**Kick-off memo: rubber track undercarriage, 1 t**

We supply running gear to builders of small drill rigs, carriers and mowers. Several of them want a bare hydraulic crawler undercarriage on rubber tracks, to build their own machine on. Plan for 300 a year, built to order.

What it must do:
- Carry 1,000 kg on top of its own mass. Climb, descend and park on 30 degrees, and stay parked with the host's engine off.
- Drive at 1.7 km/h, with a rated 1,200 N m at each drive sprocket, and steer by its tracks.
- Run on the host's oil: 23 L/min at 12 MPa for each track, through G3/8 ports to ISO 1179-1. Host valves spring to centre and relieve both lines. There is no electrical supply.
- Pass a 760 mm gateway. Length at most 1,350 mm, height 400 mm, mass 320 kg.
- Press on the ground with no more than 55 kPa when loaded. Between the tracks, nothing lower than 50 mm.
- Offer level steel seats between the tracks, spanning at least 300 mm across and 260 mm along, for customers to weld to.

It will work in mud, water and gravel. A 15 mm stone carried round inside a track must break nothing. One person with hand tools must be able to retension a track, or change it, on site.

The works cost should stay under EUR 4,500, bought parts included. Our trade is welding and machining. We have no stamping presses, and tooling for the whole product may cost EUR 15,000 at most.

**Design reasoning**

## What a tonne on 30 degrees asks

I budget 250 kg for the undercarriage, but the pieces add up to about 280 kg. Loads therefore use 1,280 kg, or 12.6 kN.

- **Climbing:** 12.6 kN × sin 30° / 2 × 0.149 m = 470 N m at each sprocket.
- **Spinning on the spot**, at an assumed friction of 0.78: 0.78 × 12.6 × 0.864 / 4 = 2.1 kN m. Over the 0.51 m between tracks this is 4.1 kN a track, or 620 N m. On the slope the spin falls to 540 N m, so both cases together ask 1,010 of the 1,200 N m.
- **Full torque in reverse:** 1,200 / 0.149 = 8.1 kN of pull. The taut run goes round the front idler, which is pushed back with 16.1 kN.
- **Rocking over a ridge:** half the machine, 6.3 kN, on one bottom roller.

## Track and layout

The track is 150 wide with 37 links of 72 pitch, on a 13-tooth sprocket. That puts the wheel axes 864 apart and gives 12.6 kN / (2 × 0.15 × 0.864 m²) = 49 kPa. A 130 mm track would give 56 kPa and miss the limit.

| Question | Chosen | Rejected, and why |
|---|---|---|
| Motor | 125 mL/rev with a gear | About 700 mL/rev driving directly: the brake would need 5.8 times the torque, and the motor's shaft would carry the track pull |
| Gear | Fixed carrier, turning ring: 64/11 = 5.82 | Same gears with a fixed ring: 6.82 to 1, only 1.5 km/h |
| Motor length | Short type without a bearing housing, 76 mm | Usual type, around 150 mm: at the 760 mm limit each side has room for 136 |
| Bottom rollers | Two a side, gaps of 285 to 290 | Three: about 10 kg more, and two more sets of bearings and seals, against the cost aim |
| Upper run | Unsupported | Carrier roller: at 1 kN of tension the track sags 9 mm, and its horns have 23 mm over the frame |
| Tension | Grease ram | Screw: its thread would stand in mud and could seize |

## Two drives nose to nose

The two motors point at each other, 48 mm apart. Each gives 215 N m, so the sprocket gets 215 × 5.82 × 0.97 = 1,210 N m. At 23 L/min less 3% leakage the sprocket turns at 31 rpm, which is 1.7 km/h.

The ring gear is cut inside the hub, and the sprocket bolts outside it. The hub runs on two 32916 taper roller bearings, and the sprocket's plane falls within the outer one. A spindle carries the bearings and holds the planet carrier by a spline. The sun floats between three planets. Its flanks bear an estimated 1,310 MPa, which an endurance run must confirm.

## Parking without the engine

Disc springs clamp nine wet friction discs on the motor shaft, where the torque is smallest. They hold 18 faces × 0.12 × 3.7 kN × 30 mm × 5.82 = 1,400 N m at the sprocket, three times what the slope asks.

Oil on the piston's 2,384 mm² starts to lift it at 3.7 kN / 2,384 mm² = 1.6 MPa, and has it clear at 1.7. The counterbalance valve lets the motor turn on the level only above 16 / (4.25 + 1) = 3.0 MPa, and down the loaded slope above 2.2, so the brake opens first.

The springs relax as the discs wear, and after 2 mm the piston meets its housing and clamps nothing: a parked machine could roll away. The housing therefore has two plugged gauging ports on its front, of which the upper lies above the oil on either side of the machine. With the brake on, the gap between piston and spring plate is 1.2 mm with new discs. Once a 2 mm pin enters it, the discs have worn by 0.8 mm and must be replaced. The springs then still press with 3.36 kN, and hold 18 × 0.12 × 3.36 kN × 30 mm × 5.82 = 1,270 N m, 2.7 times what the slope asks. The gap is to be gauged once a year, and whenever the machine has been driven against its brake.

## Stones, slack and the idler

The idler slides between welded rails, with a coil spring behind it. In reverse, at a grip of 0.78, the loaded track slips when the idler load reaches 2 × 0.78 × 6.3 = 9.8 kN. The spring's preload is 10.1 kN, only 3% more, so normal reversing may still move the idler. After 20 mm of recoil it meets a stop at 18.9 kN, above the 16.2 kN of a stalled motor.

The grease cylinder behind the spring has a 35 mm bore: 18.9 kN / 962 mm² = 19.7 MPa. It gives 45 mm of slackening and 15 mm of tightening.

## Chassis

Each side frame is a folded 6 mm channel, 155 × 196. Two upright 120 × 60 × 5 tubes join them and carry the host. With the whole payload at the middle of one tube, 4.9 kN × 255 mm gives about 26 MPa. The closing plate and the bulkhead are 16 mm thick because they take the track pull in bending.

## Making 300 sets without presses

| Pieces | Material | Process, and what it asks |
|---|---|---|
| Frames, chassis plates, guards, access covers | S355 | Laser, with folding or rolling; tabs locate the motor plates and bulkheads |
| Crossbeams, rails | S355 | Sawn; beam ends coped to the frames |
| Spindle, idler | Ductile iron | Sand cast, then machined |
| Hub | 42CrMo4 | Sand cast, turned, ring gear cut and induction-hardened |
| Carrier, roller shaft | 42CrMo4 | Turned and milled from hardened and tempered bar; the carrier is hobbed too |
| Sun, planets, brake hub | 16MnCr5 | Turned, hobbed, case-hardened |
| Planet pins | 100Cr6 | Turned, hardened, ground |
| Rollers, idler shafts, rams, cylinders | C45 | Turned; roller seats and rams ground |
| Brake housing | C45 | Milled from square bar |
| Plain brake discs, brake plates | C45 | Laser |
| Sprocket | Wear steel, 450 HB | Laser, drilled in a jig |

Three sand-cast pieces need only patterns and core boxes, but the tooling isn't priced yet. Rollers and idlers share one seal collar, and one brake housing serves both sides when turned over. Tracks, motors, valves, bearings, seals, disc springs and friction discs are bought; the recoil spring is coiled hot, shot-peened and preset.

## Oil lines

Each valve takes two hoses from below, 36 mm apart. One 6 mm steel pipe leads from the valve to the brake. There are no cables.

## Assembly and service

1. Weld rails, bulkhead and drive plates to each frame, then join the frames with the crossbeams. Machine both drive seats in line afterwards, since welding moves them.
2. Slide the idler and tensioner into the nose, and bolt the rollers in from below.
3. Pass each drive through its plate from outside, then fit sprocket, valve and pipe.
4. Draw the idler back, lever the track on and pump in grease.

The grease valve lies behind an oval cover with two screws. The sprocket comes off without opening the gear.

## Verdicts

| Target | Verdict |
|---|---|
| 1,000 kg payload | Beams hold it at about 26 MPa, of S355's 355; frames, rollers and welds to be load-tested |
| Drive on 30° | Met: 470 N m asked, 1,210 given before the valve's loss. Downhill the load makes 4.1 MPa, and the valve holds 16 |
| Park on 30°, engine off | Met: 1,400 N m with new discs, 1,270 at their wear limit |
| 1,200 N m | Miss expected: 1,210 takes the full 12 MPa across the motor, and the valve will lose more than the 0.1 MPa which that 1% allows. A larger motor would be too slow. Question to the buyer, to be answered before release: can the host add the valve's loss to its 12 MPa, or will slightly less torque do? The sun's endurance is to be tested too |
| 1.7 km/h | Not shown: 1.72 at an assumed 3% leakage, a miss above 4%. To be tested at full load, where the motor leaks more. Question to the buyer: can the host then give more oil, if the motor's maker allows it? |
| Host oil and ports, no electrics | Met: ports G3/8 to ISO 1179-1, motors rated for 23 L/min at 12 MPa |
| Width 760 | Met: 688 over the roller bolts |
| Length 1,350 | Met: 1,212, or 1,227 with the idler fully forward |
| Height 400 | Met: 348 |
| Mass 320 kg | About 280 kg estimated; to be weighed |
| 55 kPa | Met: 49 on average, with the payload centred |
| 50 mm clearance | Met: 56 under the motor guards |
| Welding seats 300 × 260 | Met: 360 × 306 between the tracks |
| 15 mm stone | To be tested. The idler has 20 mm of recoil while the track can slip, but only 6 mm if the track is blocked in reverse at full torque. What a stone asks there is to be worked out, and the tie rod's stop moved if it is more |
| Mud, water and gravel | Face seals on the drives, lip seals behind collars on rollers and idlers; to be tested |
| Tension or change a track on site | To be tested |
| EUR 4,500 | Not costed, nor is the EUR 15,000 of tooling; quotes must settle both before release. Served by two rollers a side, shared parts and no press tools |

I accept these trade-offs:
- The mass is over my own budget.
- The tracks stand 81 mm above the welding seats, so a wide deck needs risers.

These points stay open:
- The spring's preload is only 3% above the slip load, at an assumed grip. Add the track's own tension and the spring's tolerance, and stiffen the spring to suit.
- The hoses hang below the valves, whose undersides are only 77 mm above the clearance limit. They need elbows, and a guard that isn't in the model yet: will the host's builder fit it?

design.py (build123d, millimetres) builds the pieces and their assembly, and ends with product, the parts list, where each made piece names the folder of its shop programs. Its other words: bodies: what moves as one, the first standing still; joins: how the copies of a body hold; joints: a tree, each at 0 in the pose drawn; stops: copies that meet at the end of a range; couples: gears, screws, belts and cables; rolls: how it runs on the floor; springs: their two ends; order: each copy with the way it comes from, and how far; show: about six seconds of the product at work; along: threaded on before the wire is fixed; carries: the load of its use; yearly: how many are made in a year; spec: the ratings, loads, sizes and flows of such a product; drives: what moves each axis; tools: tool points with their payload. Part 1 of 3:

FILE: design.py
"""Hydraulic rubber track undercarriage, 1 tonne class.

X runs across to the right, Y forward from the sprocket axis, Z up from the floor.
A welded chassis carries two rubber tracks. Each has a braked planetary wheel drive with an
orbital motor at the rear, two bottom rollers, and a sprung idler that a grease cylinder tensions.
"""
import math
from collections import namedtuple

from build123d import *


RIGHT, LEFT = 1, -1
SIDES = (RIGHT, LEFT)
ON_BASE = (Align.CENTER, Align.CENTER, Align.MIN)
UNDER_TOP = (Align.CENTER, Align.CENTER, Align.MAX)
FLIP = Rot(180, 0, 0)
ENDS = (Location(), FLIP)
LEAD = 0.5  # lead-in chamfer of small seats and shaft ends
BIG_LEAD = 1  # lead-in chamfer of large ones
RING_LEAD, RING_RAMP = 1, 2.75  # 20 degree lead-in that an O-ring passes: a side, and its length
HEAVY_PRESS = 0.05  # interference of the hub bearings' turning rings
PRESS = 0.03  # of the idler bearings' turning rings, the planet pins and the thrust ball
LIGHT_PRESS = 0.02  # of the roller bearings' turning rings
SLIP = 0.03  # clearance, off the shaft, in the bearing rings that stand still
CLIP_GROOVE_W = {2.5: 2.65, 4: 4.15}  # DIN 472, by the ring's thickness
CLEARANCE_HOLE = {6: 6.6, 8: 9, 10: 11, 12: 13.5}
COARSE = {6: 1, 8: 1.25, 10: 1.5, 12: 1.75, 16: 2}
Teeth = namedtuple("Teeth", "count module angle shift")
Taper = namedtuple("Taper", "bore outside t cone_w cup_w rollers lean angle")  # a taper roller bearing

# ---- Rubber track 150 x 72 x 37; radii are from the wheel axes
TRACK_X = 255  # from the middle of the machine to the middle of a track
TRACK_W = 150
PITCH = 72
LINKS = 37
SPROCKET_TEETH = 13
WHEELBASE = (LINKS - SPROCKET_TEETH) * PITCH / 2
RUN_R = 138  # the face that the wheels run on
CARCASS_R = 159
TREAD_R = 174
EDGE_IN_R, EDGE_OUT_R = 143, 153  # the carcass thins toward its edges
RUN_HALF = 62  # half the length of the steel cores, and half the width of the flat over them
BACK_HALF = 42  # the carcass's back falls away outside this
CROWN_HALF = 60  # the lugs fall away outside this
WINDOW_L, WINDOW_W = 44, 24
SKIN_R, SKIN_T = 153, 1.5  # a skin from the mould closes each window until a tooth has gone through it
LUG_DRAFT = 13
LUG_AHEAD = 20  # from a window to the middle of the lug on its right; the left row is half a pitch behind
LUG_BAR = [(17, -9), (52, -14), (55, -2), (17, 4)]
LUG_HEEL = [(50, -19), (73, -22), (73, -12), (50, -6)]
LUG_TOE = [(18, -2), (28, -2), (29, 12), (19, 15)]
LUG_HOOK = [(20, 11), (37, 12), (36, 20), (22, 21)]
HORN_X, HORN_TIP_R = 25, 118  # guide horns
HORN_FOOT, HORN_TIP = (17, 30), (9, 16)
AXIS_Z = TREAD_R

# ---- Side frames
FRAME_W = 155
FRAME_T = 6
FRAME_CORNER = 20
FRAME_BEND_R, FRAME_FLAT = 9, 6.5  # each corner takes two strokes of 45 degrees, so that the deep legs clear the punch
FRAME_TOP, FRAME_BOTTOM = AXIS_Z + 95, AXIS_Z - 101
FRAME_REAR, FRAME_NOSE = 203, 917
NOSE_CHAMFER, NOSE_NOTCH = 58, 12
IDLER_SLOT_W, IDLER_SLOT_Y = 66, 680
FRAME_INSIDE = FRAME_W / 2 - FRAME_T
ACCESS_Y, ACCESS_Z = 435, AXIS_Z + 18
ACCESS_D, NIPPLE_SLOT_W = 66, 26  # the opening behind the cover
ACCESS_COVER_L, ACCESS_COVER_H, ACCESS_COVER_T = 108, 90, 3
ACCESS_SCREW_SPAN = 85
DATA_PLATE_L, DATA_PLATE_H, DATA_PLATE_T = 200, 116, 1
DATA_PLATE_Y, DATA_PLATE_Z = 607, AXIS_Z - 11
RAIL_W, RAIL_T, RAIL_Y = 15, 12, (590, 910)  # guide rails, clamped to a gauge bar and welded along the edge away from the slide
BULKHEAD_Y, BULKHEAD_BOTTOM = 315, AXIS_Z - 30  # front face and lower edge
PLATE_T, PLATE_SEAT = 15, 3  # motor plate; the drive's seat is sunk into it after welding
HEAVY_T = 16  # closing plate and bulkhead, which take 19 kN of track pull in bending
WELD_GAP = 0.2
PLATE_TAB, BULKHEAD_TAB = (60, 14), (40, 5)  # width and length of the tabs that locate these plates; their slots are welded shut

# ---- Crossbeams, tube 120 x 60 x 5
BEAM_Y = (312, 574)
BEAM_W, BEAM_H, BEAM_T, BEAM_R = 60, 120, 5, 8
BEAM_TOP = FRAME_TOP - 2
BEAM_HALF = TRACK_X - FRAME_W / 2
BEAM_HORN = 5  # reaches over the frame's corner

# ---- Drive end of the chassis
CLOSING_INNER_X, CLOSING_OUTER_X, CLOSING_BOTTOM = 112, 336, FRAME_BOTTOM - 4
HORN_NOTCH_W, HORN_NOTCH_TOP = 72, 96  # clears the horns when a stone lifts the track
CLOSING_Y = FRAME_REAR - HEAVY_T
SOCKET_HOLE_D = 40  # lets a socket through to the ram's nut
GUARD_R, GUARD_T, GUARD_W, GUARD_TAPER = 112, 6, 90, 7
GUARD_X = 114
MOUNT_X = 192  # the motor plate's seat; the drive's lengths count outward from here
PLATE_BACK = PLATE_SEAT - PLATE_T
MOUNT_PILOT, MOUNT_CIRCLE, MOUNT_SCREWS = 140, 160, 8  # travel drive face: pilot 140 H8, 8 x M10 on 160

# ---- Spindle and hub
SPIGOT_END = -30
SPINDLE_FLANGE_D, SPINDLE_FLANGE_T = 182, 18
FACE_SEAL_D, FACE_SEAL_ID, FACE_SEAL_L, FACE_SEAL_AT = 144, 116, 21, 8
FACE_SEAL_SQUEEZE = 1  # of its rubber rings, a side
SEAL_LEAD, SEAL_RAMP = 1.5, 2.6  # 30 degree lead-in of both its seats: a side, and its length
SEAL_NECK_D, SHOULDER_D = 110, 92  # the spindle inside the seal, and behind the inner bearing
HUB_TAPER = Taper(80, 110, 20, 20, 16, 34, 12, 13)  # 32916
CONE_AT, HUB_RIB_D, HUB_RIB_T = 25, 103, 4  # both cups are pressed against a rib in the hub
SPACER_BORE, SPACER_D = HUB_TAPER.bore + 0.2, 88  # between the cones, ground to the length that leaves the bearings no play
HUB_RIB_AT = CONE_AT + HUB_TAPER.t
CARRIER_AT = HUB_RIB_AT + HUB_RIB_T + HUB_TAPER.t  # the carrier bears on the outer cone
SPINDLE_END = CARRIER_AT - 2
NUT_D, NUT_T, NUT_THREAD, NUT_PITCH, NUT_AT = 66, 8, 42, 1.5, 11  # draws the carrier in, and so clamps both cones
NUT_HOLE_D, NUT_HOLE_R, NUT_HOLES = 5, 28, 4  # two for a pin spanner, two for the M5 screws that lock it
NUT_SEAT = NUT_AT + NUT_T
HUB_START, HUB_END = SPINDLE_FLANGE_T + 1, 143
HUB_PILOT, HUB_CIRCLE, HUB_SCREWS = 160, 180, 8  # sprocket face: pilot 160, 8 x M10 on 180
SPROCKET_T, SPROCKET_TIP_R, SPROCKET_PLAY = 20, 155, 0.15
TOOTH_GAP, TOOTH_FLANK = 26, 38  # width of a gap's floor, and the lean of its flanks
SPROCKET_AT = TRACK_X - MOUNT_X - SPROCKET_T / 2
HUB_FLANGE_D, HUB_FLANGE_T = 200, 16
DRUM_D, DRUM_AT = 152, 82
COVER_D, COVER_AT, COVER_T = 135, 127, 9.5
COVER_BOSS_D, COVER_BOSS_T = 108, 14
COVER_MOUTH_D = 138  # wider than the cover's O-ring, which so passes the circlip's groove untouched
COVER_CLIP = dict(groove=142, t=4, lug=11.2, width=10.6, hole=4, gap=16)  # DIN 472 138 x 4
PLUG_R, PLUG_ANGLES, PLUG_SINK = 44, (-90, 0, 90), 2
BALL_D, BALL_OUT = 10, 2  # the sun's thrust ball
BALL_SEAT_D = BALL_D - PRESS

# ---- Planetary stage, carrier fixed: 64 / 11 = 5.82 to 1. At the rated torque the sun's flanks bear 1,310 MPa
SUN, PLANET, RING = Teeth(11, 2, 20, 0.4), Teeth(26, 2, 20, 0.15), Teeth(64, 2, 20, 0.15)
PLANETS = 3
BACKLASH, SPLINE_PLAY = 0.1, 0.04  # off each tooth
PLANET_R = RING.module * (RING.count - PLANET.count) / 2
PLANET_W, PLANET_PLAY = 40, 0.2
THRUST_OD, THRUST_T = 35, 1  # AS 2035
PIN_D, NEEDLE_D, NEEDLE_L = 20, 3, 20  # two cages K 20 x 26 x 20 a planet: 12.7 kN on 36 dynamic and 58 static
PLANET_BORE = PIN_D + PRESS + 2 * NEEDLE_D + 0.03
SUN_PLAY = 0.5  # at each end; the sun floats between its planets
SUN_SPLINE_L, SUN_FACE, SUN_NECK_D, NECK_FILLET = 26, 49, 18.4, 3

# ---- Carrier: two cheeks on three posts hold each pin at both ends, and a splined stub leads the torque into the spindle
CARRIER_D, CARRIER_BORE, CARRIER_BOSS_D = 114, 29, 90
POCKET_AT, POCKET_H = CARRIER_AT + 10, PLANET_W + 2 * (THRUST_T + PLANET_PLAY)
POCKET_W, POCKET_CORNER, POCKET_FLOOR = 68, 8.5, 6
PLANET_AT = POCKET_AT + THRUST_T + PLANET_PLAY
CHEEK_T = 8
CARRIER_END = POCKET_AT + POCKET_H + CHEEK_T
PIN_AT, PUNCH_HOLE_D = POCKET_AT - 7, 10  # floor of the pins' seats, and the hole through it to drive them out
PIN_L = CARRIER_END - PIN_AT
LOCK_PIN_D, LOCK_PIN_L, LOCK_PIN_AT = 3, 16, CARRIER_END - CHEEK_T / 2
STUB_SPLINE = Teeth(24, 2, 25, 0)  # side fit; 25 degrees suit a stock hob
STUB_START, STUB_SPLINE_AT, STUB_NECK_AT, STUB_PILOT_AT = NUT_AT - 1, NUT_SEAT + 4, 42, 60
STUB_NECK_D, STUB_PILOT_D = 42.5, 52
COVER_POCKET_D, COVER_POCKET = CARRIER_D + 3, 3.5
SUN_END = COVER_AT + COVER_POCKET - BALL_OUT - SUN_PLAY

# ---- Parking brake: four disc springs clamp nine wet discs with 3.7 kN. Eighteen faces at a friction of 0.12 hold 1,400 N m
# at the sprocket; the full load on 30 degrees asks 470. The piston is clear at 1.7 MPa, and the valve lets the motor turn
# only above 3.0 MPa on the level and 2.2 down that slope.
BRAKE_SQUARE, BRAKE_CORNER, BRAKE_L = 96, 5, 62
MOTOR_FACE = SPIGOT_END - BRAKE_L
MOTOR_PILOT_D, MOTOR_PILOT_L, TIE_SQUARE = 82.55, 6.35, 75.2  # SAE A pilot, and four M10 on 106.4 that hold motor and brake on the spindle
MOTOR_SPLINE = Teeth(15, 25.4 / 16, 30, 0)  # SAE 15T 16/32, side fit
SUN_SPLINE = Teeth(15, 1.5, 25, 0.45)  # fits the same broached spline: a stock hob gives its flanks within 0.05
MOTOR_SHAFT_END = MOTOR_FACE + 52
SUN_START = MOTOR_SHAFT_END + SUN_PLAY
BRAKE_BORE, PISTON_D, BRAKE_STEP = 58, 80, -58
BRAKE_PILOT_L = 3
BRAKE_RING, MOTOR_RING, FACE_RING_SINK = (86, 2), (82, 2), 1.5  # O-rings in the housing's end faces
DISC_BORE, DISC_LEDGE = 74, NUT_AT - 2  # the discs lie inside the spindle
DISCS, DISC_T, PRESSURE_T, DISC_OD = 9, 1.5, 4, DISC_BORE - 1
EAR_D, EAR_R, EARS = 10, 36, 4
PACK_END = DISC_LEDGE - 2 * PRESSURE_T - (2 * DISCS - 1) * DISC_T
BRAKE_TEETH, BRAKE_HUB_AT = Teeth(20, 2, 20, 0), MOTOR_FACE + 30
BRAKE_HUB_L = STUB_START - SUN_PLAY - BRAKE_HUB_AT
BRAKE_CLIP = dict(groove=85.5, t=2.5, lug=8.5, width=7, hole=3, gap=10)  # DIN 472 82 x 2.5
SPRING_PLATE_AT, SPRING_PLATE_T, SPRING_PLATE_BORE = MOTOR_FACE + 10, 5, 34
SPRING_BASE = SPRING_PLATE_AT + SPRING_PLATE_T
PISTON_BORE, PISTON_WAIST_D, PISTON_HEAD_L, PISTON_GAP, PISTON_LIFT = 46, 72, 10.3, 2, 1.2  # lifted, the land behind the head's O-ring stays in the bore
PISTON_BACK = SPRING_BASE + PISTON_LIFT
DISC_SPRING_OD, DISC_SPRING_ID, DISC_SPRING_T = 63, 31, 1.8  # DIN 2093 C 63
DISC_SPRINGS, DISC_SPRING_FREE, DISC_SPRING_SQUEEZE = 4, 4.15, 1.2
DISC_SPRING_FITTED = DISC_SPRING_FREE - DISC_SPRING_SQUEEZE
PORT_OFFSET, PORT_AT = 24, {RIGHT: -67, LEFT: -56}  # each side's feed port; the other port's plug lies clear of the pipe

# ---- Orbital motor and its valve
MOTOR_FLANGE, MOTOR_SQUARE, MOTOR_L, MOTOR_EAR_L = 94, 86, 68, 30
PORT_FACE_Y, PORT_BOSS_W, PORT_BOSS_L = 65, 44, 62
VALVE_X, VALVE_W, VALVE_T = 68, 70, 38
VALVE_H, VALVE_TOP = 112, 65  # its top stands so far over the axis
VALVE_BOTTOM = VALVE_TOP - VALVE_H
VALVE_SCREW_GRID, VALVE_SCREW_SINK = (48, 28), 8
VALVE_PORT_SPAN, VALVE_PORT_Y, VALVE_PORT_D, VALVE_PORT_DEEP = 36, 16, 16.662, 18.5  # working ports ISO 1179-1 G3/8 in the underside
OIL_WAY_SPAN, OIL_WAY_Y, OIL_WAY_D = 27, 13, 8  # two upright drillings, plugged on top
VALVE_RING, VALVE_RING_SINK = (9, 2), 1.5  # O-rings between valve and motor
CARTRIDGE_Z = 27
BANJO_D, BANJO_T, BANJO_NECK = 17, 14, 20  # the height takes in a copper ring on each face
COPPER_T = 1
PIPE_D, PIPE_T, PIPE_R, PIPE_IN = 6, 1, 15, 8
PIPE_Z = AXIS_Z + 55

# ---- What rollers and idlers share: an oil filling behind lip seals, which run on hard collars whose flanges shut out the mud
WHEEL_SHAFT_D, WHEEL_SHOULDER_D, WHEEL_RIB_D = 30, 36, 54
SEAL_D, SEAL_W, SEAL_AT, WHEEL_MOUTH = 72, 7, 1, 13  # lengths count outward from the bearing
COLLAR_D, COLLAR_L, COLLAR_FLANGE_D, COLLAR_FLANGE_T = 40, 14.5, SEAL_D - 1, 5.5
SHIM_OD, ROLLER_SHIM_T, IDLER_SHIM_T = 42, 2, 1
END_THREAD_L = 24  # M12
FILL_PLUG_AT, FILL_PLUG_L, FILL_HOLE_D = 32, 8, 4  # an M8 plug lies under the screw at one end

# ---- Bottom rollers: two treads run on the track's flats, outside its horns
ROLLER_Y = (285, 575)
ROLLER_D, ROLLER_WAIST_D, ROLLER_BORE, ROLLER_END_D = 102, 54, 42, 86
ROLLER_GAP = (62, 72)  # between the treads, at the waist and at the rim
ROLLER_Z = AXIS_Z - RUN_R + ROLLER_D / 2
ROLLER_BEARING = (WHEEL_SHAFT_D, 62, 16)  # 6206
ROLLER_SEAT_END = FRAME_INSIDE - ROLLER_SHIM_T - COLLAR_L
ROLLER_BEARING_AT = ROLLER_SEAT_END - ROLLER_BEARING[2]
ROLLER_STUB_D, ROLLER_FLATS = 20, 17
ROLLER_SHAFT_HALF = FRAME_W / 2 - 1
WASHER_D, WASHER_T = 28, 4

# ---- Idlers and their slides
IDLER_FLANGE_W, IDLER_TREAD_R, IDLER_TREAD_W, IDLER_RIM_IN_R = 31, 116, 50, 103
IDLER_WEB, IDLER_HUB_D = 12, 88
IDLER_HOLES, IDLER_HOLE_D, IDLER_HOLE_R = 6, 36, 74
IDLER_TAPER = Taper(WHEEL_SHAFT_D, 62, 17.25, 16, 14, 16, 12, 14)  # 30206
SIDE_PLAY, RAIL_PLAY = 1.5, 1  # of the slide, to each wall and each rail: more than bending and welding stray
BLOCK_W, BLOCK_H, BLOCK_NOSE = 30, 40, 30
BLOCK_INSIDE = FRAME_INSIDE - SIDE_PLAY - BLOCK_W
BLOCK_X = BLOCK_INSIDE + BLOCK_W / 2
IDLER_END_D, IDLER_END_L = 25, 17
IDLER_SEAT_END = BLOCK_INSIDE - COLLAR_L
IDLER_BEARING_AT, IDLER_HALF = IDLER_SEAT_END - IDLER_TAPER.t, IDLER_SEAT_END + WHEEL_MOUTH
SUNK_HEAD_D, HEAD_SINK = 26.9, 0.3  # ISO 10642 M12
YOKE_Y, YOKE_T, YOKE_BOSS_D, YOKE_RECESS = 678, 20, 100, 3  # front face
YOKE_SCREW_SPAN, YOKE_THREAD_L = 20, 18

# ---- Recoil spring and grease cylinder
SPRING_WIRE, SPRING_OD, SPRING_COILS = 18, 92, 6  # hot-coiled, shot-peened and preset; its shear stress at the stop is 610 MPa
SPRING_FREE, SPRING_FITTED = 212, 189  # 440 N/mm: 10.1 kN fitted, 18.9 at the stop. In reverse the track slips at 9.8, and the motor stalls at 16.2
RECOIL, SLACKEN, TIGHTEN = 20, 45, 15
YOKE_AT = SPRING_FITTED - YOKE_RECESS  # lengths count forward from the spring's seat
SEAT_Y = YOKE_Y - YOKE_T - YOKE_AT
ROD_D, ROD_NECK_D, ROD_THREAD, ROD_THREAD_L = 32, 24, 16, 25
ROD_FLATS, ROD_FLATS_L, ROD_FLATS_AT = 27, 20, 70
SEAT_D, SEAT_T = SPRING_OD, 32
NOSE_D, NOSE_L = SPRING_OD - 2 * SPRING_WIRE - 2, 48
BARREL_D, BARREL_L, GREASE_BORE, GREASE_END = 56, 106, 35, 8  # 197 bar with the spring on its stop
CHAMBER_D, CHAMBER_AT = 38, -30  # keeps the valve's hole open with the ram right in
RAM_SEAL_D, RAM_SEAL_W, RAM_SEAL_AT = 45, 7, 11 - BARREL_L  # U-cup and wiper, both 35 x 45 x 7
NIPPLE_AT = 20
GREASE_THREAD, GREASE_PITCH, GREASE_THREAD_L = 14, 1.5, 12  # the grease valve
GREASE_SEAT_D, GREASE_SEAT_DEEP, GREASE_VALVE_TOP = 5, 17, 13
NIPPLE_TRAVEL, NIPPLE_MIDDLE_Y = SLACKEN + TIGHTEN, SEAT_Y - NIPPLE_AT + (TIGHTEN - SLACKEN) / 2
RAM_L = SEAT_Y + GREASE_END - SLACKEN - BULKHEAD_Y
RAM_FOOT_D, RAM_FLATS, RAM_FOOT_L = 24, 20, HEAVY_T - 1  # the bulkhead holds it by two flats
RAM_SPIGOT_D, RAM_SPIGOT_L = ROD_THREAD, HEAVY_T + 22


# ---- Shared sketches


def half_section(points):
    """Half the section of a turned piece, as (radius, height), ready to revolve about Z."""
    with BuildSketch(Plane.XZ) as section:
        with BuildLine():
            Polyline(*points, close=True)
        make_face()
    return section.sketch


def radius_of(teeth, modules=0):
    """The radius that lies so many modules outside the shifted pitch line: 1 at a gear's tips, -1.25 at its roots."""
    return teeth.module * (teeth.count / 2 + teeth.shift + modules)


def base_radius(teeth):
    return teeth.module * teeth.count / 2 * math.cos(math.radians(teeth.angle))


def flank_angle(teeth, thinning, r):
    """Degrees from the middle of an involute tooth to its flank at radius r."""
    alpha, roll = math.radians(teeth.angle), math.acos(min(1, base_radius(teeth) / r))
    half = (math.pi / 2 + 2 * teeth.shift * math.tan(alpha) - thinning / teeth.module) / teeth.count
    return math.degrees(half + math.tan(alpha) - alpha - math.tan(roll) + roll)


def polar(r, degrees):
    return r * math.cos(math.radians(degrees)), r * math.sin(math.radians(degrees))


def gear_outline(teeth, thinning, root, tip):
    """An involute outline with a tooth on +X; root and tip in modules. With negative thinning it is the hole of an inner gear."""
    root_r, tip_r = radius_of(teeth, root), radius_of(teeth, tip)
    start_r = max(root_r, base_radius(teeth))
    flank = [(r, flank_angle(teeth, thinning, r)) for r in (start_r, (start_r + tip_r) / 2, tip_r)]
    step, foot, land = 360 / teeth.count, flank[0][1], flank[-1][1]
    with BuildLine(mode=Mode.PRIVATE) as tooth:
        for way in (-1, 1):
            ThreePointArc(*[polar(r, way * a) for r, a in flank])
            if start_r > root_r:
                Line(polar(root_r, way * foot), polar(start_r, way * foot))
        CenterArc((0, 0), tip_r, -land, 2 * land)
        CenterArc((0, 0), root_r, foot, step - 2 * foot)
    with BuildSketch() as outline:
        add(Face(Wire([Rot(0, 0, k * step) * edge for k in range(teeth.count) for edge in tooth.edges()])))
    return outline.sketch


ROOT, GEAR_TIP, RING_TIP = -1.25, 1, -0.9  # in modules
SPLINE_TIP, SPLINE_MINOR, SPLINE_MAJOR = 0.5, -0.45, 0.75


def outer_teeth(teeth):
    return gear_outline(teeth, BACKLASH, ROOT, GEAR_TIP)


def outer_spline(teeth):
    return gear_outline(teeth, SPLINE_PLAY, ROOT, SPLINE_TIP)


def inner_spline(teeth):
    return gear_outline(teeth, -SPLINE_PLAY, SPLINE_MINOR, SPLINE_MAJOR)


def ring_teeth():
    return Rot(0, 0, 180 / RING.count) * gear_outline(RING, -BACKLASH, RING_TIP, -ROOT)


def tooth_gaps(outline, start, end):
    """What a hob takes off a blank between two heights."""
    with BuildPart() as gaps:
        with BuildSketch(Plane.XY.offset(start)):
            Circle(outline.bounding_box().max.X + 2)
            add(outline, mode=Mode.SUBTRACT)
        extrude(amount=end - start)
    return gaps.part


def neck_section(d, start, end):
    """What is turned off a shaft to leave a neck with filleted ends."""
    with BuildSketch(Plane.XZ) as section:
        with Locations((d / 2, start)):
            RectangleRounded(d, end - start, NECK_FILLET, align=Align.MIN)
    return section.sketch


def blind_hole(d, depth):
    """A drilled hole with its point, running down from z = 0."""
    with BuildPart() as hole:
        revolve(half_section([(0, 0), (d / 2, 0), (d / 2, -depth), (0, -depth - 0.18 * d)]), Axis.Z)
    return hole.part


def tapped_hole(d, depth, pitch=None):
    """A thread at its major diameter, over a core hole that runs three pitches deeper."""
    pitch = pitch or COARSE[d]
    with BuildPart() as hole:
        add(blind_hole(d - pitch, depth + 3 * pitch))
        Cylinder(d / 2, depth, align=UNDER_TOP)
    return hole.part


def groove(r, floor_r, start, width):
    """The four corners of a square groove, in rising height."""
    return [(r, start), (floor_r, start), (floor_r, start + width), (r, start + width)]


def both_halves(points):
    """A contour that is symmetric about z = 0, from its upper half."""
    return [(r, -z) for r, z in reversed(points)] + points


# ---- Chassis


def frame_section(inset, bottom):
    """The side frame's outline, so far in from its outer skin."""
    r = FRAME_BEND_R + FRAME_T - inset
    with BuildSketch() as section:
        with Locations((0, bottom)):
            Rectangle(FRAME_W - 2 * inset, FRAME_TOP - inset - bottom, align=(Align.CENTER, Align.MIN))
        chamfer(section.vertices().group_by(Axis.Y)[-1], (FRAME_FLAT + 2 * r * math.tan(math.pi / 8)) / math.sqrt(2))
        fillet(section.vertices().sort_by(Axis.Y)[2:], r)
    return section.sketch


def make_right_side_frame():
    bend_z = FRAME_TOP - FRAME_CORNER
    with BuildPart() as frame:
        with BuildSketch(Plane.XZ.offset(-FRAME_REAR)):
            add(frame_section(0, 0))
            add(frame_section(FRAME_T, 0), mode=Mode.SUBTRACT)
        extrude(amount=FRAME_REAR - FRAME_NOSE)
        with BuildSketch(Plane.YZ):  # the side outline, with the tapered nose
            Polygon((FRAME_REAR, FRAME_BOTTOM), (FRAME_NOSE - NOSE_CHAMFER, FRAME_BOTTOM), (FRAME_NOSE, FRAME_BOTTOM + NOSE_CHAMFER),
                    (FRAME_NOSE, bend_z - NOSE_NOTCH), (FRAME_NOSE - NOSE_NOTCH, bend_z), (FRAME_NOSE - NOSE_NOTCH, FRAME_TOP + 1),
                    (FRAME_REAR, FRAME_TOP + 1), align=None)
        extrude(amount=FRAME_W, both=True, mode=Mode.INTERSECT)
        with BuildSketch(Plane.XY.offset(FRAME_TOP)):  # the idler rises through the top
            with Locations((0, FRAME_NOSE)):
                SlotOverall(2 * (FRAME_NOSE - IDLER_SLOT_Y), IDLER_SLOT_W, rotation=90)
            with Locations((0, BULKHEAD_Y - HEAVY_T / 2)):  # takes the bulkhead's tab
                Rectangle(BULKHEAD_TAB[0] + 2 * WELD_GAP, HEAVY_T + 2 * WELD_GAP)
        extrude(amount=-FRAME_T, mode=Mode.SUBTRACT)
        with BuildSketch(Plane.YZ):  # open slots take the flats of the roller shafts
            with Locations(*[(y, ROLLER_Z) for y in ROLLER_Y]):
                add(roller_slot())
        extrude(amount=FRAME_W, both=True, mode=Mode.SUBTRACT)
        with BuildSketch(Plane.YZ):  # way in to the grease nipple, over its whole travel
            with Locations((NIPPLE_MIDDLE_Y, AXIS_Z)):
                SlotCenterToCenter(NIPPLE_TRAVEL, NIPPLE_SLOT_W)
            with Locations((ACCESS_Y, ACCESS_Z)):
                Circle(ACCESS_D / 2)
                with GridLocations(ACCESS_SCREW_SPAN, 0, 2, 1):
                    Circle(6 / 2)  # M6
        extrude(amount=FRAME_W, mode=Mode.SUBTRACT)
    return frame.part


def roller_slot():
    with BuildSketch() as slot:
        Circle(ROLLER_STUB_D / 2)
        Rectangle(ROLLER_D, ROLLER_D / 2, align=(Align.CENTER, Align.MAX))
        Rectangle(ROLLER_FLATS + 0.4, ROLLER_D, mode=Mode.INTERSECT)
    return slot.sketch


def make_left_side_frame():
    with BuildPart() as frame:
        add(mirror(make_right_side_frame(), about=Plane.YZ, mode=Mode.PRIVATE))
    return frame.part


def make_crossbeam():
    with BuildPart() as beam:
        with BuildSketch(Plane.YZ):
            RectangleRounded(BEAM_W, BEAM_H, BEAM_R)
            RectangleRounded(BEAM_W - 2 * BEAM_T, BEAM_H - 2 * BEAM_T, BEAM_R - BEAM_T, mode=Mode.SUBTRACT)
        extrude(amount=BEAM_HALF + BEAM_HORN, both=True)
        with BuildSketch(Plane.XZ):  # the ends are coped to the side frames' corners
            with Locations((0, FRAME_TOP - BEAM_TOP + BEAM_H / 2)):
                with GridLocations(2 * TRACK_X, 0, 2, 1):
                    RectangleRounded(FRAME_W, 2 * BEAM_H, FRAME_CORNER, align=(Align.CENTER, Align.MAX))
        extrude(amount=BEAM_W, both=True, mode=Mode.SUBTRACT)
    return beam.part


def make_closing_plate():
    inner, outer = CLOSING_INNER_X - TRACK_X, CLOSING_OUTER_X - TRACK_X
    with BuildPart() as plate:
        with BuildSketch() as outline:
            with Locations((inner, CLOSING_BOTTOM)):
                Rectangle(outer - inner, FRAME_TOP - CLOSING_BOTTOM, align=Align.MIN)
            low, high = outline.vertices().group_by(Axis.X)[-1].sort_by(Axis.Y)
            fillet(high, FRAME_CORNER)
            fillet(outline.vertices().group_by(Axis.Y)[0].sort_by(Axis.X)[-1], 10)
            fillet(outline.vertices().group_by(Axis.X)[0], 3)
            with Locations((0, HORN_NOTCH_TOP)):
                RectangleRounded(HORN_NOTCH_W, HORN_NOTCH_TOP, 6, align=(Align.CENTER, Align.MAX), mode=Mode.SUBTRACT)
            with Locations((0, AXIS_Z)):
                Circle(SOCKET_HOLE_D / 2, mode=Mode.SUBTRACT)
            with Locations((MOUNT_X + PLATE_BACK + PLATE_T / 2 - TRACK_X, AXIS_Z)):
                Rectangle(PLATE_T + 2 * WELD_GAP, PLATE_TAB[0] + 2 * WELD_GAP, mode=Mode.SUBTRACT)
        extrude(amount=HEAVY_T)
    return plate.part


def guard_leg(r):
    """The ends of the upper straight leg of the guard's outline at radius r."""
    start = polar(r, 90 - GUARD_TAPER)
    return start, (CLOSING_Y, start[1] - (CLOSING_Y - start[0]) * math.tan(math.radians(GUARD_TAPER)))


PLATE_SEAT_D = SPINDLE_FLANGE_D + 2


def motor_plate_outline():
    r = GUARD_R - WELD_GAP
    (x0, y0), (x1, y1) = guard_leg(r)
    with BuildSketch() as outline:
        with BuildLine():
            ThreePointArc((x0, y0), (-r, 0), (x0, -y0))
            Polyline((x0, -y0), (x1, -y1), (x1, y1), (x0, y0))
        make_face()
        with Locations((CLOSING_Y, 0)):
            Rectangle(PLATE_TAB[1], PLATE_TAB[0], align=(Align.MIN, Align.CENTER))
    return outline.sketch


def make_motor_plate():
    with BuildPart() as plate:
        extrude(motor_plate_outline(), amount=PLATE_T, dir=(0, 0, 1))
        with Locations((0, 0, PLATE_T)):
            CounterBoreHole(MOUNT_PILOT / 2, PLATE_SEAT_D / 2, PLATE_SEAT)
        chamfer(plate.edges().filter_by(GeomType.CIRCLE).group_by(SortBy.RADIUS)[0].sort_by(Axis.Z)[-1], BIG_LEAD)
        with PolarLocations(MOUNT_CIRCLE / 2, MOUNT_SCREWS):
            Hole(CLEARANCE_HOLE[10] / 2)
    return plate.part


GUARD_LEG = math.dist(*guard_leg(GUARD_R + GUARD_T))


def make_motor_guard():
    with BuildPart() as guard:
        with BuildSketch():
            with BuildLine():
                for r in (GUARD_R, GUARD_R + GUARD_T):
                    CenterArc((0, 0), r, 90 - GUARD_TAPER, 180 + 2 * GUARD_TAPER)
                for way in (1, -1):
                    inner, outer = (Vector(*polar(r, way * (90 - GUARD_TAPER))) for r in (GUARD_R, GUARD_R + GUARD_T))
                    leg = Vector(*polar(GUARD_LEG, -way * GUARD_TAPER))
                    Polyline(inner, inner + leg, outer + leg, outer)
            make_face()
        extrude(amount=GUARD_W)
    return guard.part


def ram_hole():
    with BuildSketch() as hole:
        Circle(RAM_FOOT_D / 2 + 0.3)
        Rectangle(RAM_FLATS + 0.6, 2 * RAM_FOOT_D, mode=Mode.INTERSECT)
    return hole.sketch


def make_bulkhead():
    with BuildPart() as plate:
        with BuildSketch():
            with Locations((0, -AXIS_Z)):
                add(frame_section(FRAME_T + WELD_GAP, BULKHEAD_BOTTOM))
            with Locations((0, FRAME_TOP - FRAME_T - AXIS_Z)):
                Rectangle(BULKHEAD_TAB[0], 2 * BULKHEAD_TAB[1])
            add(ram_hole(), mode=Mode.SUBTRACT)
        extrude(amount=HEAVY_T)
    return plate.part


def make_guide_rail():
    with BuildPart() as rail:
        Box(RAIL_W, RAIL_T, RAIL_Y[1] - RAIL_Y[0], align=ON_BASE)
    return rail.part


def make_access_cover():
    with BuildPart() as cover:
        with BuildSketch():
            SlotOverall(ACCESS_COVER_L, ACCESS_COVER_H)
            with GridLocations(ACCESS_SCREW_SPAN, 0, 2, 1):
                Circle(CLEARANCE_HOLE[6] / 2, mode=Mode.SUBTRACT)
        extrude(amount=ACCESS_COVER_T)
    return cover.part


def make_data_plate():
    with BuildPart() as plate:
        with BuildSketch():
            RectangleRounded(DATA_PLATE_L, DATA_PLATE_H, 2)
        extrude(amount=DATA_PLATE_T)
    return plate.part


# ---- Track and sprocket


def on_loop(s):
    """The place that lies s along the track from the top of the sprocket; its Z points outward."""
    wrap = SPROCKET_TEETH * PITCH / 2
    half, s = divmod(s % (LINKS * PITCH), WHEELBASE + wrap)
    place = Pos(0, min(s, WHEELBASE), 0) * Rot(-180 * max(s - WHEELBASE, 0) / wrap, 0, 0)
    return Pos(0, WHEELBASE, 0) * Rot(180, 0, 0) * place if half else place


def track_section(points):
    with BuildSketch(Plane.XZ) as section:
        with BuildLine():
            Polyline(*points, *[(-x, r) for x, r in reversed(points)], close=True)
        make_face()
    return section.sketch


def track_lug(bent):
    """One lug of the right row, as it stands on a straight run or on a wheel."""
    crown = track_section([(TRACK_W / 2, EDGE_IN_R + 1), (TRACK_W / 2, EDGE_OUT_R + 4), (CROWN_HALF, TREAD_R)])
    with BuildPart() as lug:
        for outline in (LUG_BAR, LUG_HEEL, LUG_TOE, LUG_HOOK):
            with BuildSketch(Plane.XY.offset(TREAD_R)):
                Polygon(*outline, align=None)
            extrude(amount=EDGE_IN_R + 2 - TREAD_R, taper=-LUG_DRAFT)
        if bent:
            revolve(crown, Axis.X, mode=Mode.INTERSECT)
        else:
            extrude(crown, amount=PITCH, both=True, mode=Mode.INTERSECT)
    return lug.part


def make_rubber_track():
    carcass = track_section([(RUN_HALF, RUN_R), (TRACK_W / 2, EDGE_IN_R), (TRACK_W / 2, EDGE_OUT_R), (BACK_HALF, CARCASS_R)])
    half_loop = LINKS * PITCH / 2
    lugs = {bent: track_lug(bent) for bent in (False, True)}
    rows = [(lugs, LUG_AHEAD), ({bent: lug.mirror(Plane.YZ) for bent, lug in lugs.items()}, LUG_AHEAD - PITCH / 2)]
    with BuildPart() as horns:
        for x in (-HORN_X, HORN_X):
            for r, size in ((RUN_R + 1, HORN_FOOT), (HORN_TIP_R, HORN_TIP)):
                with BuildSketch(Plane.XY.offset(r)):
                    with Locations((x, 0)):
                        Rectangle(*size)
            loft(ruled=True)
    with BuildPart() as track:
        for start in (0, half_loop):
            extrude(on_loop(start) * carcass, amount=WHEELBASE, dir=(0, -1 if start else 1, 0))
            revolve(on_loop(start) * carcass, Axis((0, WHEELBASE if start else 0, 0), (1, 0, 0)), 180)
        add([on_loop(s) * row[s % half_loop > WHEELBASE] for row, first in rows for s in (first + k * PITCH for k in range(LINKS))])
        add([on_loop((k + 0.5) * PITCH) * horn for k in range(LINKS) for horn in horns.part.solids()])
        with Locations(*[on_loop(k * PITCH) * Pos(0, 0, HORN_TIP_R) for k in range(LINKS)]):
            Box(WINDOW_W, WINDOW_L, TREAD_R - HORN_TIP_R + 5, align=ON_BASE, mode=Mode.SUBTRACT)
        with Locations(*[on_loop(k * PITCH) * Pos(0, 0, SKIN_R) for k in range(1, LINKS - SPROCKET_TEETH // 2)]):
            Box(WINDOW_W + 1, WINDOW_L + 1, SKIN_T, align=ON_BASE)
    return track.part


def sprocket_outline():
    rise = SPROCKET_TIP_R - RUN_R + 10
    wide = TOOTH_GAP / 2 + rise * math.tan(math.radians(TOOTH_FLANK))
    with BuildSketch() as outline:
        Circle(SPROCKET_TIP_R)
        with PolarLocations(RUN_R - 1, SPROCKET_TEETH, start_angle=90 + 180 / SPROCKET_TEETH):  # a tooth stands on +Y
            Polygon((0, -TOOTH_GAP / 2), (rise, -wide), (rise, wide), (0, TOOTH_GAP / 2), align=None, mode=Mode.SUBTRACT)
        Circle(RUN_R)
        fillet(outline.vertices(), 4)
    return outline.sketch


def make_sprocket():
    with BuildPart() as sprocket:
        extrude(sprocket_outline(), amount=SPROCKET_T)
        Hole(HUB_PILOT / 2)
        chamfer(sprocket.edges().group_by(Axis.Z)[0].sort_by(SortBy.LENGTH)[-1], BIG_LEAD)
        with PolarLocations(HUB_CIRCLE / 2, HUB_SCREWS):
            Hole(CLEARANCE_HOLE[10] / 2)
    return sprocket.part


# ---- Wheel drive

PILOT_PLAY = 0.1  # off the shaft, on the diameter
SPIGOT_R, CONE_SEAT_R, STUB_MINOR_R = (MOUNT_PILOT - PILOT_PLAY) / 2, (HUB_TAPER.bore - SLIP) / 2, radius_of(STUB_SPLINE, SPLINE_MINOR)
SPINDLE_INBOARD = [(SPIGOT_R - BIG_LEAD, SPIGOT_END), (SPIGOT_R, SPIGOT_END + BIG_LEAD), (SPIGOT_R, 0),
                   (SPINDLE_FLANGE_D / 2 - BIG_LEAD, 0), (SPINDLE_FLANGE_D / 2, BIG_LEAD)]
SPINDLE_OUTBOARD = [(CONE_SEAT_R - BIG_LEAD, SPINDLE_END), (CONE_SEAT_R, SPINDLE_END - 2), (CONE_SEAT_R, CONE_AT), (SHOULDER_D / 2, CONE_AT),
                    (SHOULDER_D / 2, SPINDLE_FLANGE_T), (SPINDLE_FLANGE_D / 2 - BIG_LEAD, SPINDLE_FLANGE_T), (SPINDLE_FLANGE_D / 2, SPINDLE_FLANGE_T - BIG_LEAD)]
SPINDLE_BRAKE_BORE = [(DISC_BORE / 2 + LEAD, SPIGOT_END), (DISC_BORE / 2, SPIGOT_END + LEAD), (DISC_BORE / 2, DISC_LEDGE),
                      (NUT_D / 2 + 1, DISC_LEDGE), (NUT_D / 2 + 1, NUT_SEAT), (STUB_MINOR_R, NUT_SEAT)]
SPINDLE_NOSE_BORE = [(STUB_PILOT_D / 2 + BIG_LEAD, SPINDLE_END), (STUB_PILOT_D / 2, SPINDLE_END - BIG_LEAD),
                     (STUB_PILOT_D / 2, STUB_NECK_AT + 3), (STUB_MINOR_R, STUB_NECK_AT)]
SEAL_SEAT = [(SEAL_NECK_D / 2, SPINDLE_FLANGE_T), (SEAL_NECK_D / 2, FACE_SEAL_AT), (FACE_SEAL_D / 2, FACE_SEAL_AT),
             (FACE_SEAL_D / 2, SPINDLE_FLANGE_T - SEAL_RAMP), (FACE_SEAL_D / 2 + SEAL_LEAD, SPINDLE_FLANGE_T)]
TIE_THREAD_L = 21


def make_spindle():
    with BuildPart() as spindle:
        revolve(half_section(SPINDLE_INBOARD + SPINDLE_OUTBOARD[::-1] + SPINDLE_NOSE_BORE + SPINDLE_BRAKE_BORE[::-1]), Axis.Z)
        revolve(half_section(SEAL_SEAT), Axis.Z, mode=Mode.SUBTRACT)
        extrude(Pos(0, 0, NUT_SEAT) * inner_spline(STUB_SPLINE), amount=SPINDLE_END - NUT_SEAT, dir=(0, 0, 1), mode=Mode.SUBTRACT)
        with PolarLocations(MOUNT_CIRCLE / 2, MOUNT_SCREWS):
            Hole(10 / 2)  # M10
        with Locations(Pos(0, 0, SPIGOT_END) * Rot(180, 0, 0)):
            with PolarLocations(EAR_R, EARS):  # these keep the brake's steel discs from turning
                Cylinder(EAR_D / 2, DISC_LEDGE - SPIGOT_END, align=UNDER_TOP, mode=Mode.SUBTRACT)
            with GridLocations(TIE_SQUARE, TIE_SQUARE, 2, 2):
                add(tapped_hole(10, TIE_THREAD_L), mode=Mode.SUBTRACT)
    return spindle.part


HUB_FLANGE_AT = SPROCKET_AT - HUB_FLANGE_T
HUB_SEAL_END = FACE_SEAL_AT + FACE_SEAL_L
HUB_RIB_END = HUB_RIB_AT + HUB_RIB_T
HUB_BORE_END = HUB_RIB_END + HUB_TAPER.cup_w + 1
RING_AT, RING_TIP_R, RING_ROOT_R = POCKET_AT - 1, radius_of(RING, RING_TIP), radius_of(RING, -ROOT)
HUB_R, CUP_SEAT_R = (HUB_PILOT - SPROCKET_PLAY) / 2, (HUB_TAPER.outside - HEAVY_PRESS) / 2
HUB_INBOARD = [(HUB_R - BIG_LEAD, HUB_START), (HUB_R, HUB_START + BIG_LEAD), (HUB_R, HUB_FLANGE_AT),
               (HUB_FLANGE_D / 2 - BIG_LEAD, HUB_FLANGE_AT), (HUB_FLANGE_D / 2, HUB_FLANGE_AT + BIG_LEAD)]
HUB_OUTBOARD = [(DRUM_D / 2 - 2, HUB_END), (DRUM_D / 2, HUB_END - 2), (DRUM_D / 2, DRUM_AT + 4), (HUB_R, DRUM_AT), (HUB_R, SPROCKET_AT),
                (HUB_FLANGE_D / 2 - BIG_LEAD, SPROCKET_AT), (HUB_FLANGE_D / 2, SPROCKET_AT - BIG_LEAD)]
HUB_SEAL_BORE = [(FACE_SEAL_D / 2 + SEAL_LEAD, HUB_START), (FACE_SEAL_D / 2, HUB_START + SEAL_RAMP), (FACE_SEAL_D / 2, HUB_SEAL_END),
                 (CUP_SEAT_R + LEAD, HUB_SEAL_END), (CUP_SEAT_R, HUB_SEAL_END + LEAD), (CUP_SEAT_R, HUB_RIB_AT), (HUB_RIB_D / 2, HUB_RIB_AT)]
HUB_COVER_BORE = [(COVER_MOUTH_D / 2 + LEAD, HUB_END), (COVER_MOUTH_D / 2, HUB_END - LEAD), (COVER_MOUTH_D / 2, COVER_AT + COVER_T),
                  (COVER_D / 2 + RING_LEAD, COVER_AT + COVER_T), (COVER_D / 2, COVER_AT + COVER_T - RING_RAMP), (COVER_D / 2, COVER_AT)]
HUB_RING_BORE = [(RING_TIP_R, COVER_AT), (RING_TIP_R, HUB_BORE_END)]
HUB_CUP_BORE = [(CUP_SEAT_R + LEAD, HUB_BORE_END), (CUP_SEAT_R, HUB_BORE_END - LEAD), (CUP_SEAT_R, HUB_RIB_END), (HUB_RIB_D / 2, HUB_RIB_END)]
RING_RELIEF = (RING_TIP_R, COVER_D / 2, HUB_BORE_END, RING_AT - HUB_BORE_END)  # room for the tool and its chips
COVER_CLIP_GROOVE = (COVER_MOUTH_D / 2, COVER_CLIP["groove"] / 2, COVER_AT + COVER_T, CLIP_GROOVE_W[COVER_CLIP["t"]])


def make_hub():
    with BuildPart() as hub:
        revolve(half_section(HUB_INBOARD + HUB_OUTBOARD[::-1] + HUB_COVER_BORE + HUB_RING_BORE + HUB_CUP_BORE + HUB_SEAL_BORE[::-1]), Axis.Z)
        for sizes in (RING_RELIEF, COVER_CLIP_GROOVE):
            revolve(half_section(groove(*sizes)), Axis.Z, mode=Mode.SUBTRACT)
        extrude(Pos(0, 0, RING_AT) * ring_teeth(), amount=COVER_AT - RING_AT, dir=(0, 0, 1), mode=Mode.SUBTRACT)  # the ring gear
        with PolarLocations(HUB_CIRCLE / 2, HUB_SCREWS):
            Hole(10 / 2)  # M10
    return hub.part


COVER_R = (COVER_D - PILOT_PLAY) / 2
COVER_RING = (130, 3)
COVER_GROOVE = (COVER_D / 2 - 2.4, 2, 4)  # floor radius, start, width
COVER_OUTSIDE = [(COVER_BOSS_D / 2 - BIG_LEAD, COVER_BOSS_T), (COVER_BOSS_D / 2, COVER_BOSS_T - BIG_LEAD), (COVER_BOSS_D / 2, COVER_T),
                 (COVER_R, COVER_T), (COVER_R, LEAD), (COVER_R - LEAD, 0)]
COVER_INSIDE = [(COVER_POCKET_D / 2, 0), (COVER_POCKET_D / 2, COVER_POCKET), (BALL_SEAT_D / 2, COVER_POCKET), (BALL_SEAT_D / 2, COVER_POCKET + BALL_D - BALL_OUT)]


def make_hub_cover():
    with BuildPart() as cover:
        revolve(half_section([(0, COVER_BOSS_T), *COVER_OUTSIDE, *COVER_INSIDE, (0, COVER_INSIDE[-1][1])]), Axis.Z)
        revolve(half_section(groove(COVER_R, *COVER_GROOVE)), Axis.Z, mode=Mode.SUBTRACT)
        with Locations(*[(*polar(PLUG_R, a), COVER_BOSS_T) for a in PLUG_ANGLES]):  # fill, level and drain, M10 x 1
            CounterBoreHole(10 / 2, 16 / 2, PLUG_SINK)
    return cover.part


def make_bearing_spacer():
    return make_ring(SPACER_BORE, SPACER_D, HUB_RIB_T)


def make_bearing_nut():
    r, bore = NUT_D / 2, NUT_THREAD / 2
    with BuildPart() as nut:
        revolve(half_section([(bore, 0), (r, 0), (r, NUT_T - LEAD), (r - LEAD, NUT_T), (bore, NUT_T)]), Axis.Z)
        with PolarLocations(NUT_HOLE_R, NUT_HOLES):
            Hole(NUT_HOLE_D / 2)
    return nut.part


STUB_TIP_R, STUB_PILOT_R = radius_of(STUB_SPLINE, SPLINE_TIP), (STUB_PILOT_D - PILOT_PLAY) / 2
STUB_OUTSIDE = [(NUT_THREAD / 2 - BIG_LEAD, STUB_START), (NUT_THREAD / 2, STUB_START + BIG_LEAD), (NUT_THREAD / 2, STUB_SPLINE_AT),
                (STUB_TIP_R - BIG_LEAD, STUB_SPLINE_AT), (STUB_TIP_R, STUB_SPLINE_AT + BIG_LEAD), (STUB_TIP_R, STUB_PILOT_AT),
                (STUB_PILOT_R, STUB_PILOT_AT + BIG_LEAD), (STUB_PILOT_R, CARRIER_AT), (CARRIER_BOSS_D / 2, CARRIER_AT), (CARRIER_BOSS_D / 2, CARRIER_AT + 1),
                (CARRIER_D / 2 - BIG_LEAD, CARRIER_AT + 1), (CARRIER_D / 2, CARRIER_AT + 1 + BIG_LEAD)]
CARRIER_RIM = [(CARRIER_D / 2 - BIG_LEAD, CARRIER_END), (CARRIER_D / 2, CARRIER_END - BIG_LEAD)]
THREAD_RELIEF = (NUT_THREAD / 2, NUT_THREAD / 2 - 1.1, STUB_SPLINE_AT - 3, 3)


def pocket_outline():
    """Along the axis, and across."""
    with BuildSketch() as outline:
        RectangleRounded(POCKET_H, POCKET_W, POCKET_CORNER)
    return outline.sketch


def make_carrier():
    with BuildPart() as carrier:
        revolve(half_section([(CARRIER_BORE / 2, STUB_START), *STUB_OUTSIDE, *CARRIER_RIM[::-1], (CARRIER_BORE / 2, CARRIER_END)]), Axis.Z)
        revolve(half_section(groove(*THREAD_RELIEF)), Axis.Z, mode=Mode.SUBTRACT)
        revolve(neck_section(STUB_NECK_D, STUB_NECK_AT, STUB_PILOT_AT), Axis.Z, mode=Mode.SUBTRACT)  # the hob runs out into it
        add(tooth_gaps(outer_spline(STUB_SPLINE), STUB_SPLINE_AT, STUB_NECK_AT + NECK_FILLET), mode=Mode.SUBTRACT)
        for k in range(PLANETS):
            side = Rot(0, 0, 360 * k / PLANETS)
            extrude(side * Pos(CARRIER_D / 2, 0, POCKET_AT + POCKET_H / 2) * Rot(0, 90, 0) * pocket_outline(), amount=POCKET_FLOOR - CARRIER_D / 2, mode=Mode.SUBTRACT)
            with Locations(side * Pos(CARRIER_D / 2, 0, LOCK_PIN_AT) * Rot(0, 90, 0)):
                Cylinder(LOCK_PIN_D / 2, LOCK_PIN_L, align=UNDER_TOP, mode=Mode.SUBTRACT)
        with Locations((0, 0, CARRIER_END)):
            with PolarLocations(PLANET_R, PLANETS):
                CounterBoreHole(PUNCH_HOLE_D / 2, PIN_D / 2, PIN_L, depth=CARRIER_END - CARRIER_AT)
                Cone(PIN_D / 2, PIN_D / 2 + LEAD, LEAD, align=UNDER_TOP, mode=Mode.SUBTRACT)
    return carrier.part


SUN_TIP_R, SUN_SPLINE_R = radius_of(SUN, GEAR_TIP), radius_of(SUN_SPLINE, SPLINE_TIP)
SUN_NECK = (SUN_START + SUN_SPLINE_L, SUN_END - SUN_FACE)


def make_sun_shaft():
    with BuildPart() as shaft:
        revolve(half_section([(0, SUN_START), (SUN_SPLINE_R - BIG_LEAD, SUN_START), (SUN_SPLINE_R + 1, SUN_START + BIG_LEAD + 1),
                              (SUN_TIP_R + 1, SUN_NECK[1]), (SUN_TIP_R + 1, SUN_END - BIG_LEAD - 1), (SUN_TIP_R - BIG_LEAD, SUN_END), (0, SUN_END)]), Axis.Z)
        revolve(neck_section(SUN_NECK_D, *SUN_NECK), Axis.Z, mode=Mode.SUBTRACT)
        add(tooth_gaps(outer_spline(SUN_SPLINE), SUN_START, SUN_NECK[0] + NECK_FILLET), mode=Mode.SUBTRACT)
        add(tooth_gaps(outer_teeth(SUN), SUN_NECK[1] - NECK_FILLET, SUN_END), mode=Mode.SUBTRACT)
    return shaft.part

def make_planet():  # the needles run in its ground bore
    with BuildPart() as planet:
        extrude(outer_teeth(PLANET), amount=PLANET_W, dir=(0, 0, 1))
        Hole(PLANET_BORE / 2)
        chamfer(planet.edges().sort_by(SortBy.LENGTH)[-2:], LEAD)
    return planet.part


PIN_R = (PIN_D + PRESS) / 2
PIN_OUTSIDE = [(PIN_R - LEAD, PIN_L), (PIN_R, PIN_L - LEAD), (PIN_R, 1.5), (PIN_R - LEAD, 0)]
PIN_HOLE_D, PIN_HOLE_AT = LOCK_PIN_D + 0.3, LOCK_PIN_AT - PIN_AT


def make_planet_pin():
    with BuildPart() as pin:
        revolve(half_section([(0, PIN_L), *PIN_OUTSIDE, (0, 0)]), Axis.Z)
        with Locations(Pos(0, 0, PIN_HOLE_AT) * Rot(0, 90, 0)):
            Hole(PIN_HOLE_D / 2)
    return pin.part


# ---- Parking brake

FACE_GROOVE = (BRAKE_RING[0] / 2 - 0.4, BRAKE_RING[0] / 2 + 2.4)  # inner and outer radius
BRAKE_PILOT_R, MOTOR_RING_R = (DISC_BORE - PILOT_PLAY) / 2, MOTOR_RING[0] / 2 + 3
BRAKE_END, PLATE_ROOM = SPIGOT_END + BRAKE_PILOT_L, SPRING_BASE + 0.5
BRAKE_INSIDE = [(MOTOR_RING_R, MOTOR_FACE), (MOTOR_RING_R, MOTOR_FACE + FACE_RING_SINK), (MOTOR_PILOT_D / 2 + LEAD, MOTOR_FACE + FACE_RING_SINK),
                (MOTOR_PILOT_D / 2, MOTOR_FACE + FACE_RING_SINK + LEAD), (MOTOR_PILOT_D / 2, PLATE_ROOM),
                (PISTON_D / 2, PLATE_ROOM + RING_RAMP), (PISTON_D / 2, BRAKE_STEP),
                (BRAKE_BORE / 2 + RING_LEAD, BRAKE_STEP), (BRAKE_BORE / 2, BRAKE_STEP + RING_RAMP), (BRAKE_BORE / 2, BRAKE_END)]
BRAKE_CLIP_GROOVE = (MOTOR_PILOT_D / 2, BRAKE_CLIP["groove"] / 2, SPRING_PLATE_AT - CLIP_GROOVE_W[BRAKE_CLIP["t"]], CLIP_GROOVE_W[BRAKE_CLIP["t"]])
PORT_THREAD_L, PORT_CORE_L = 9.6, 11.2  # M10 x 1
PORT_DRILL, PORT_DRILL_L, PORT_DRILL_AHEAD = 3, 19, 2.8  # the oil way leaves the port's floor off centre, clear of the piston's O-ring
GAUGE_AT, GAUGE_THREAD_L, GAUGE_CORE_L = SPRING_BASE + 0.7, 8.5, 10  # a 2 mm pin that enters between spring plate and piston shows 0.8 of wear, the discs' limit


def brake_outline():
    with BuildSketch() as outline:
        RectangleRounded(BRAKE_SQUARE, BRAKE_SQUARE, BRAKE_CORNER)
    return outline.sketch


def make_brake_housing():
    with BuildPart() as housing:
        extrude(Pos(0, 0, MOTOR_FACE) * brake_outline(), amount=BRAKE_L)
        with Locations((0, 0, SPIGOT_END)):
            Cylinder(BRAKE_PILOT_R, BRAKE_PILOT_L, align=ON_BASE)
        chamfer(housing.edges().group_by(Axis.Z)[-1], LEAD)
        revolve(half_section([(0, MOTOR_FACE), *BRAKE_INSIDE, (0, BRAKE_END)]), Axis.Z, mode=Mode.SUBTRACT)
        for sizes in (BRAKE_CLIP_GROOVE, (*FACE_GROOVE, SPIGOT_END - FACE_RING_SINK, FACE_RING_SINK)):
            revolve(half_section(groove(*sizes)), Axis.Z, mode=Mode.SUBTRACT)
        with Locations((0, 0, SPIGOT_END)):
            with GridLocations(TIE_SQUARE, TIE_SQUARE, 2, 2):
                Hole(CLEARANCE_HOLE[10] / 2)
        for side in SIDES:
            with Locations(Pos(-BRAKE_SQUARE / 2, -side * PORT_OFFSET, PORT_AT[side]) * Rot(0, -90, 0)):  # the lower feeds the piston, the upper bleeds it
                Cylinder(10 / 2, PORT_THREAD_L, align=UNDER_TOP, mode=Mode.SUBTRACT)
                Cylinder(9 / 2, PORT_CORE_L, align=UNDER_TOP, mode=Mode.SUBTRACT)
                with Locations((side * PORT_DRILL_AHEAD, 0)):
                    add(blind_hole(PORT_DRILL, PORT_DRILL_L), mode=Mode.SUBTRACT)
            with Locations(Pos(BRAKE_SQUARE / 2, side * PORT_OFFSET, GAUGE_AT) * Rot(0, 90, 0)):  # gauging ports; the upper lies above the oil
                Cylinder(10 / 2, GAUGE_THREAD_L, align=UNDER_TOP, mode=Mode.SUBTRACT)
                Cylinder(9 / 2, GAUGE_CORE_L, align=UNDER_TOP, mode=Mode.SUBTRACT)
                add(blind_hole(PORT_DRILL, PORT_DRILL_L), mode=Mode.SUBTRACT)
    return housing.part


PISTON_NOSE_R, PISTON_HEAD_R = (BRAKE_BORE - PILOT_PLAY) / 2, (PISTON_D - PILOT_PLAY) / 2
PISTON_SHOULDER, PISTON_HEAD = BRAKE_STEP - PISTON_GAP, PISTON_BACK + PISTON_HEAD_L
SPRING_FLOOR = SPRING_BASE + DISC_SPRINGS * DISC_SPRING_FITTED
PISTON_OUTSIDE = [(PISTON_NOSE_R - LEAD, PACK_END), (PISTON_NOSE_R, PACK_END - LEAD), (PISTON_NOSE_R, PISTON_SHOULDER),
                  (PISTON_WAIST_D / 2, PISTON_SHOULDER), (PISTON_WAIST_D / 2, PISTON_HEAD),
                  (PISTON_HEAD_R - LEAD, PISTON_HEAD), (PISTON_HEAD_R, PISTON_HEAD - LEAD), (PISTON_HEAD_R, PISTON_BACK)]
PISTON_INSIDE = [(DISC_SPRING_OD / 2 + 0.3, PISTON_BACK), (DISC_SPRING_OD / 2 + 0.3, SPRING_FLOOR), (PISTON_BORE / 2, SPRING_FLOOR), (PISTON_BORE / 2, PACK_END)]
PISTON_RINGS = [(BRAKE_BORE - 6, 3, BRAKE_STEP + 8), (PISTON_D - 6, 3, PISTON_HEAD - 3.5)]  # bore, cord, height
PISTON_GROOVES = [(r, bore / 2 + 0.6, at - 2, 4) for r, (bore, _, at) in zip((PISTON_NOSE_R, PISTON_HEAD_R), PISTON_RINGS)]


def make_brake_piston():
    with BuildPart() as piston:
        revolve(half_section(PISTON_OUTSIDE + PISTON_INSIDE), Axis.Z)
        for sizes in PISTON_GROOVES:
            revolve(half_section(groove(*sizes)), Axis.Z, mode=Mode.SUBTRACT)
    return piston.part


BRAKE_TIP_R = radius_of(BRAKE_TEETH, GEAR_TIP)


def make_brake_hub():  # couples the motor to the sun shaft
    with BuildPart() as hub:
        extrude(outer_teeth(BRAKE_TEETH), amount=BRAKE_HUB_L, dir=(0, 0, 1))
        extrude(inner_spline(MOTOR_SPLINE), amount=BRAKE_HUB_L, dir=(0, 0, 1), mode=Mode.SUBTRACT)
    return hub.part


def make_steel_disc(thickness=DISC_T):
    with BuildPart() as disc:
        with BuildSketch():
            Circle(DISC_OD / 2)
            with PolarLocations(EAR_R, EARS):
                Circle(EAR_D / 2 - 0.3)
            Circle(BRAKE_TIP_R + 1, mode=Mode.SUBTRACT)
        extrude(amount=thickness)
    return disc.part
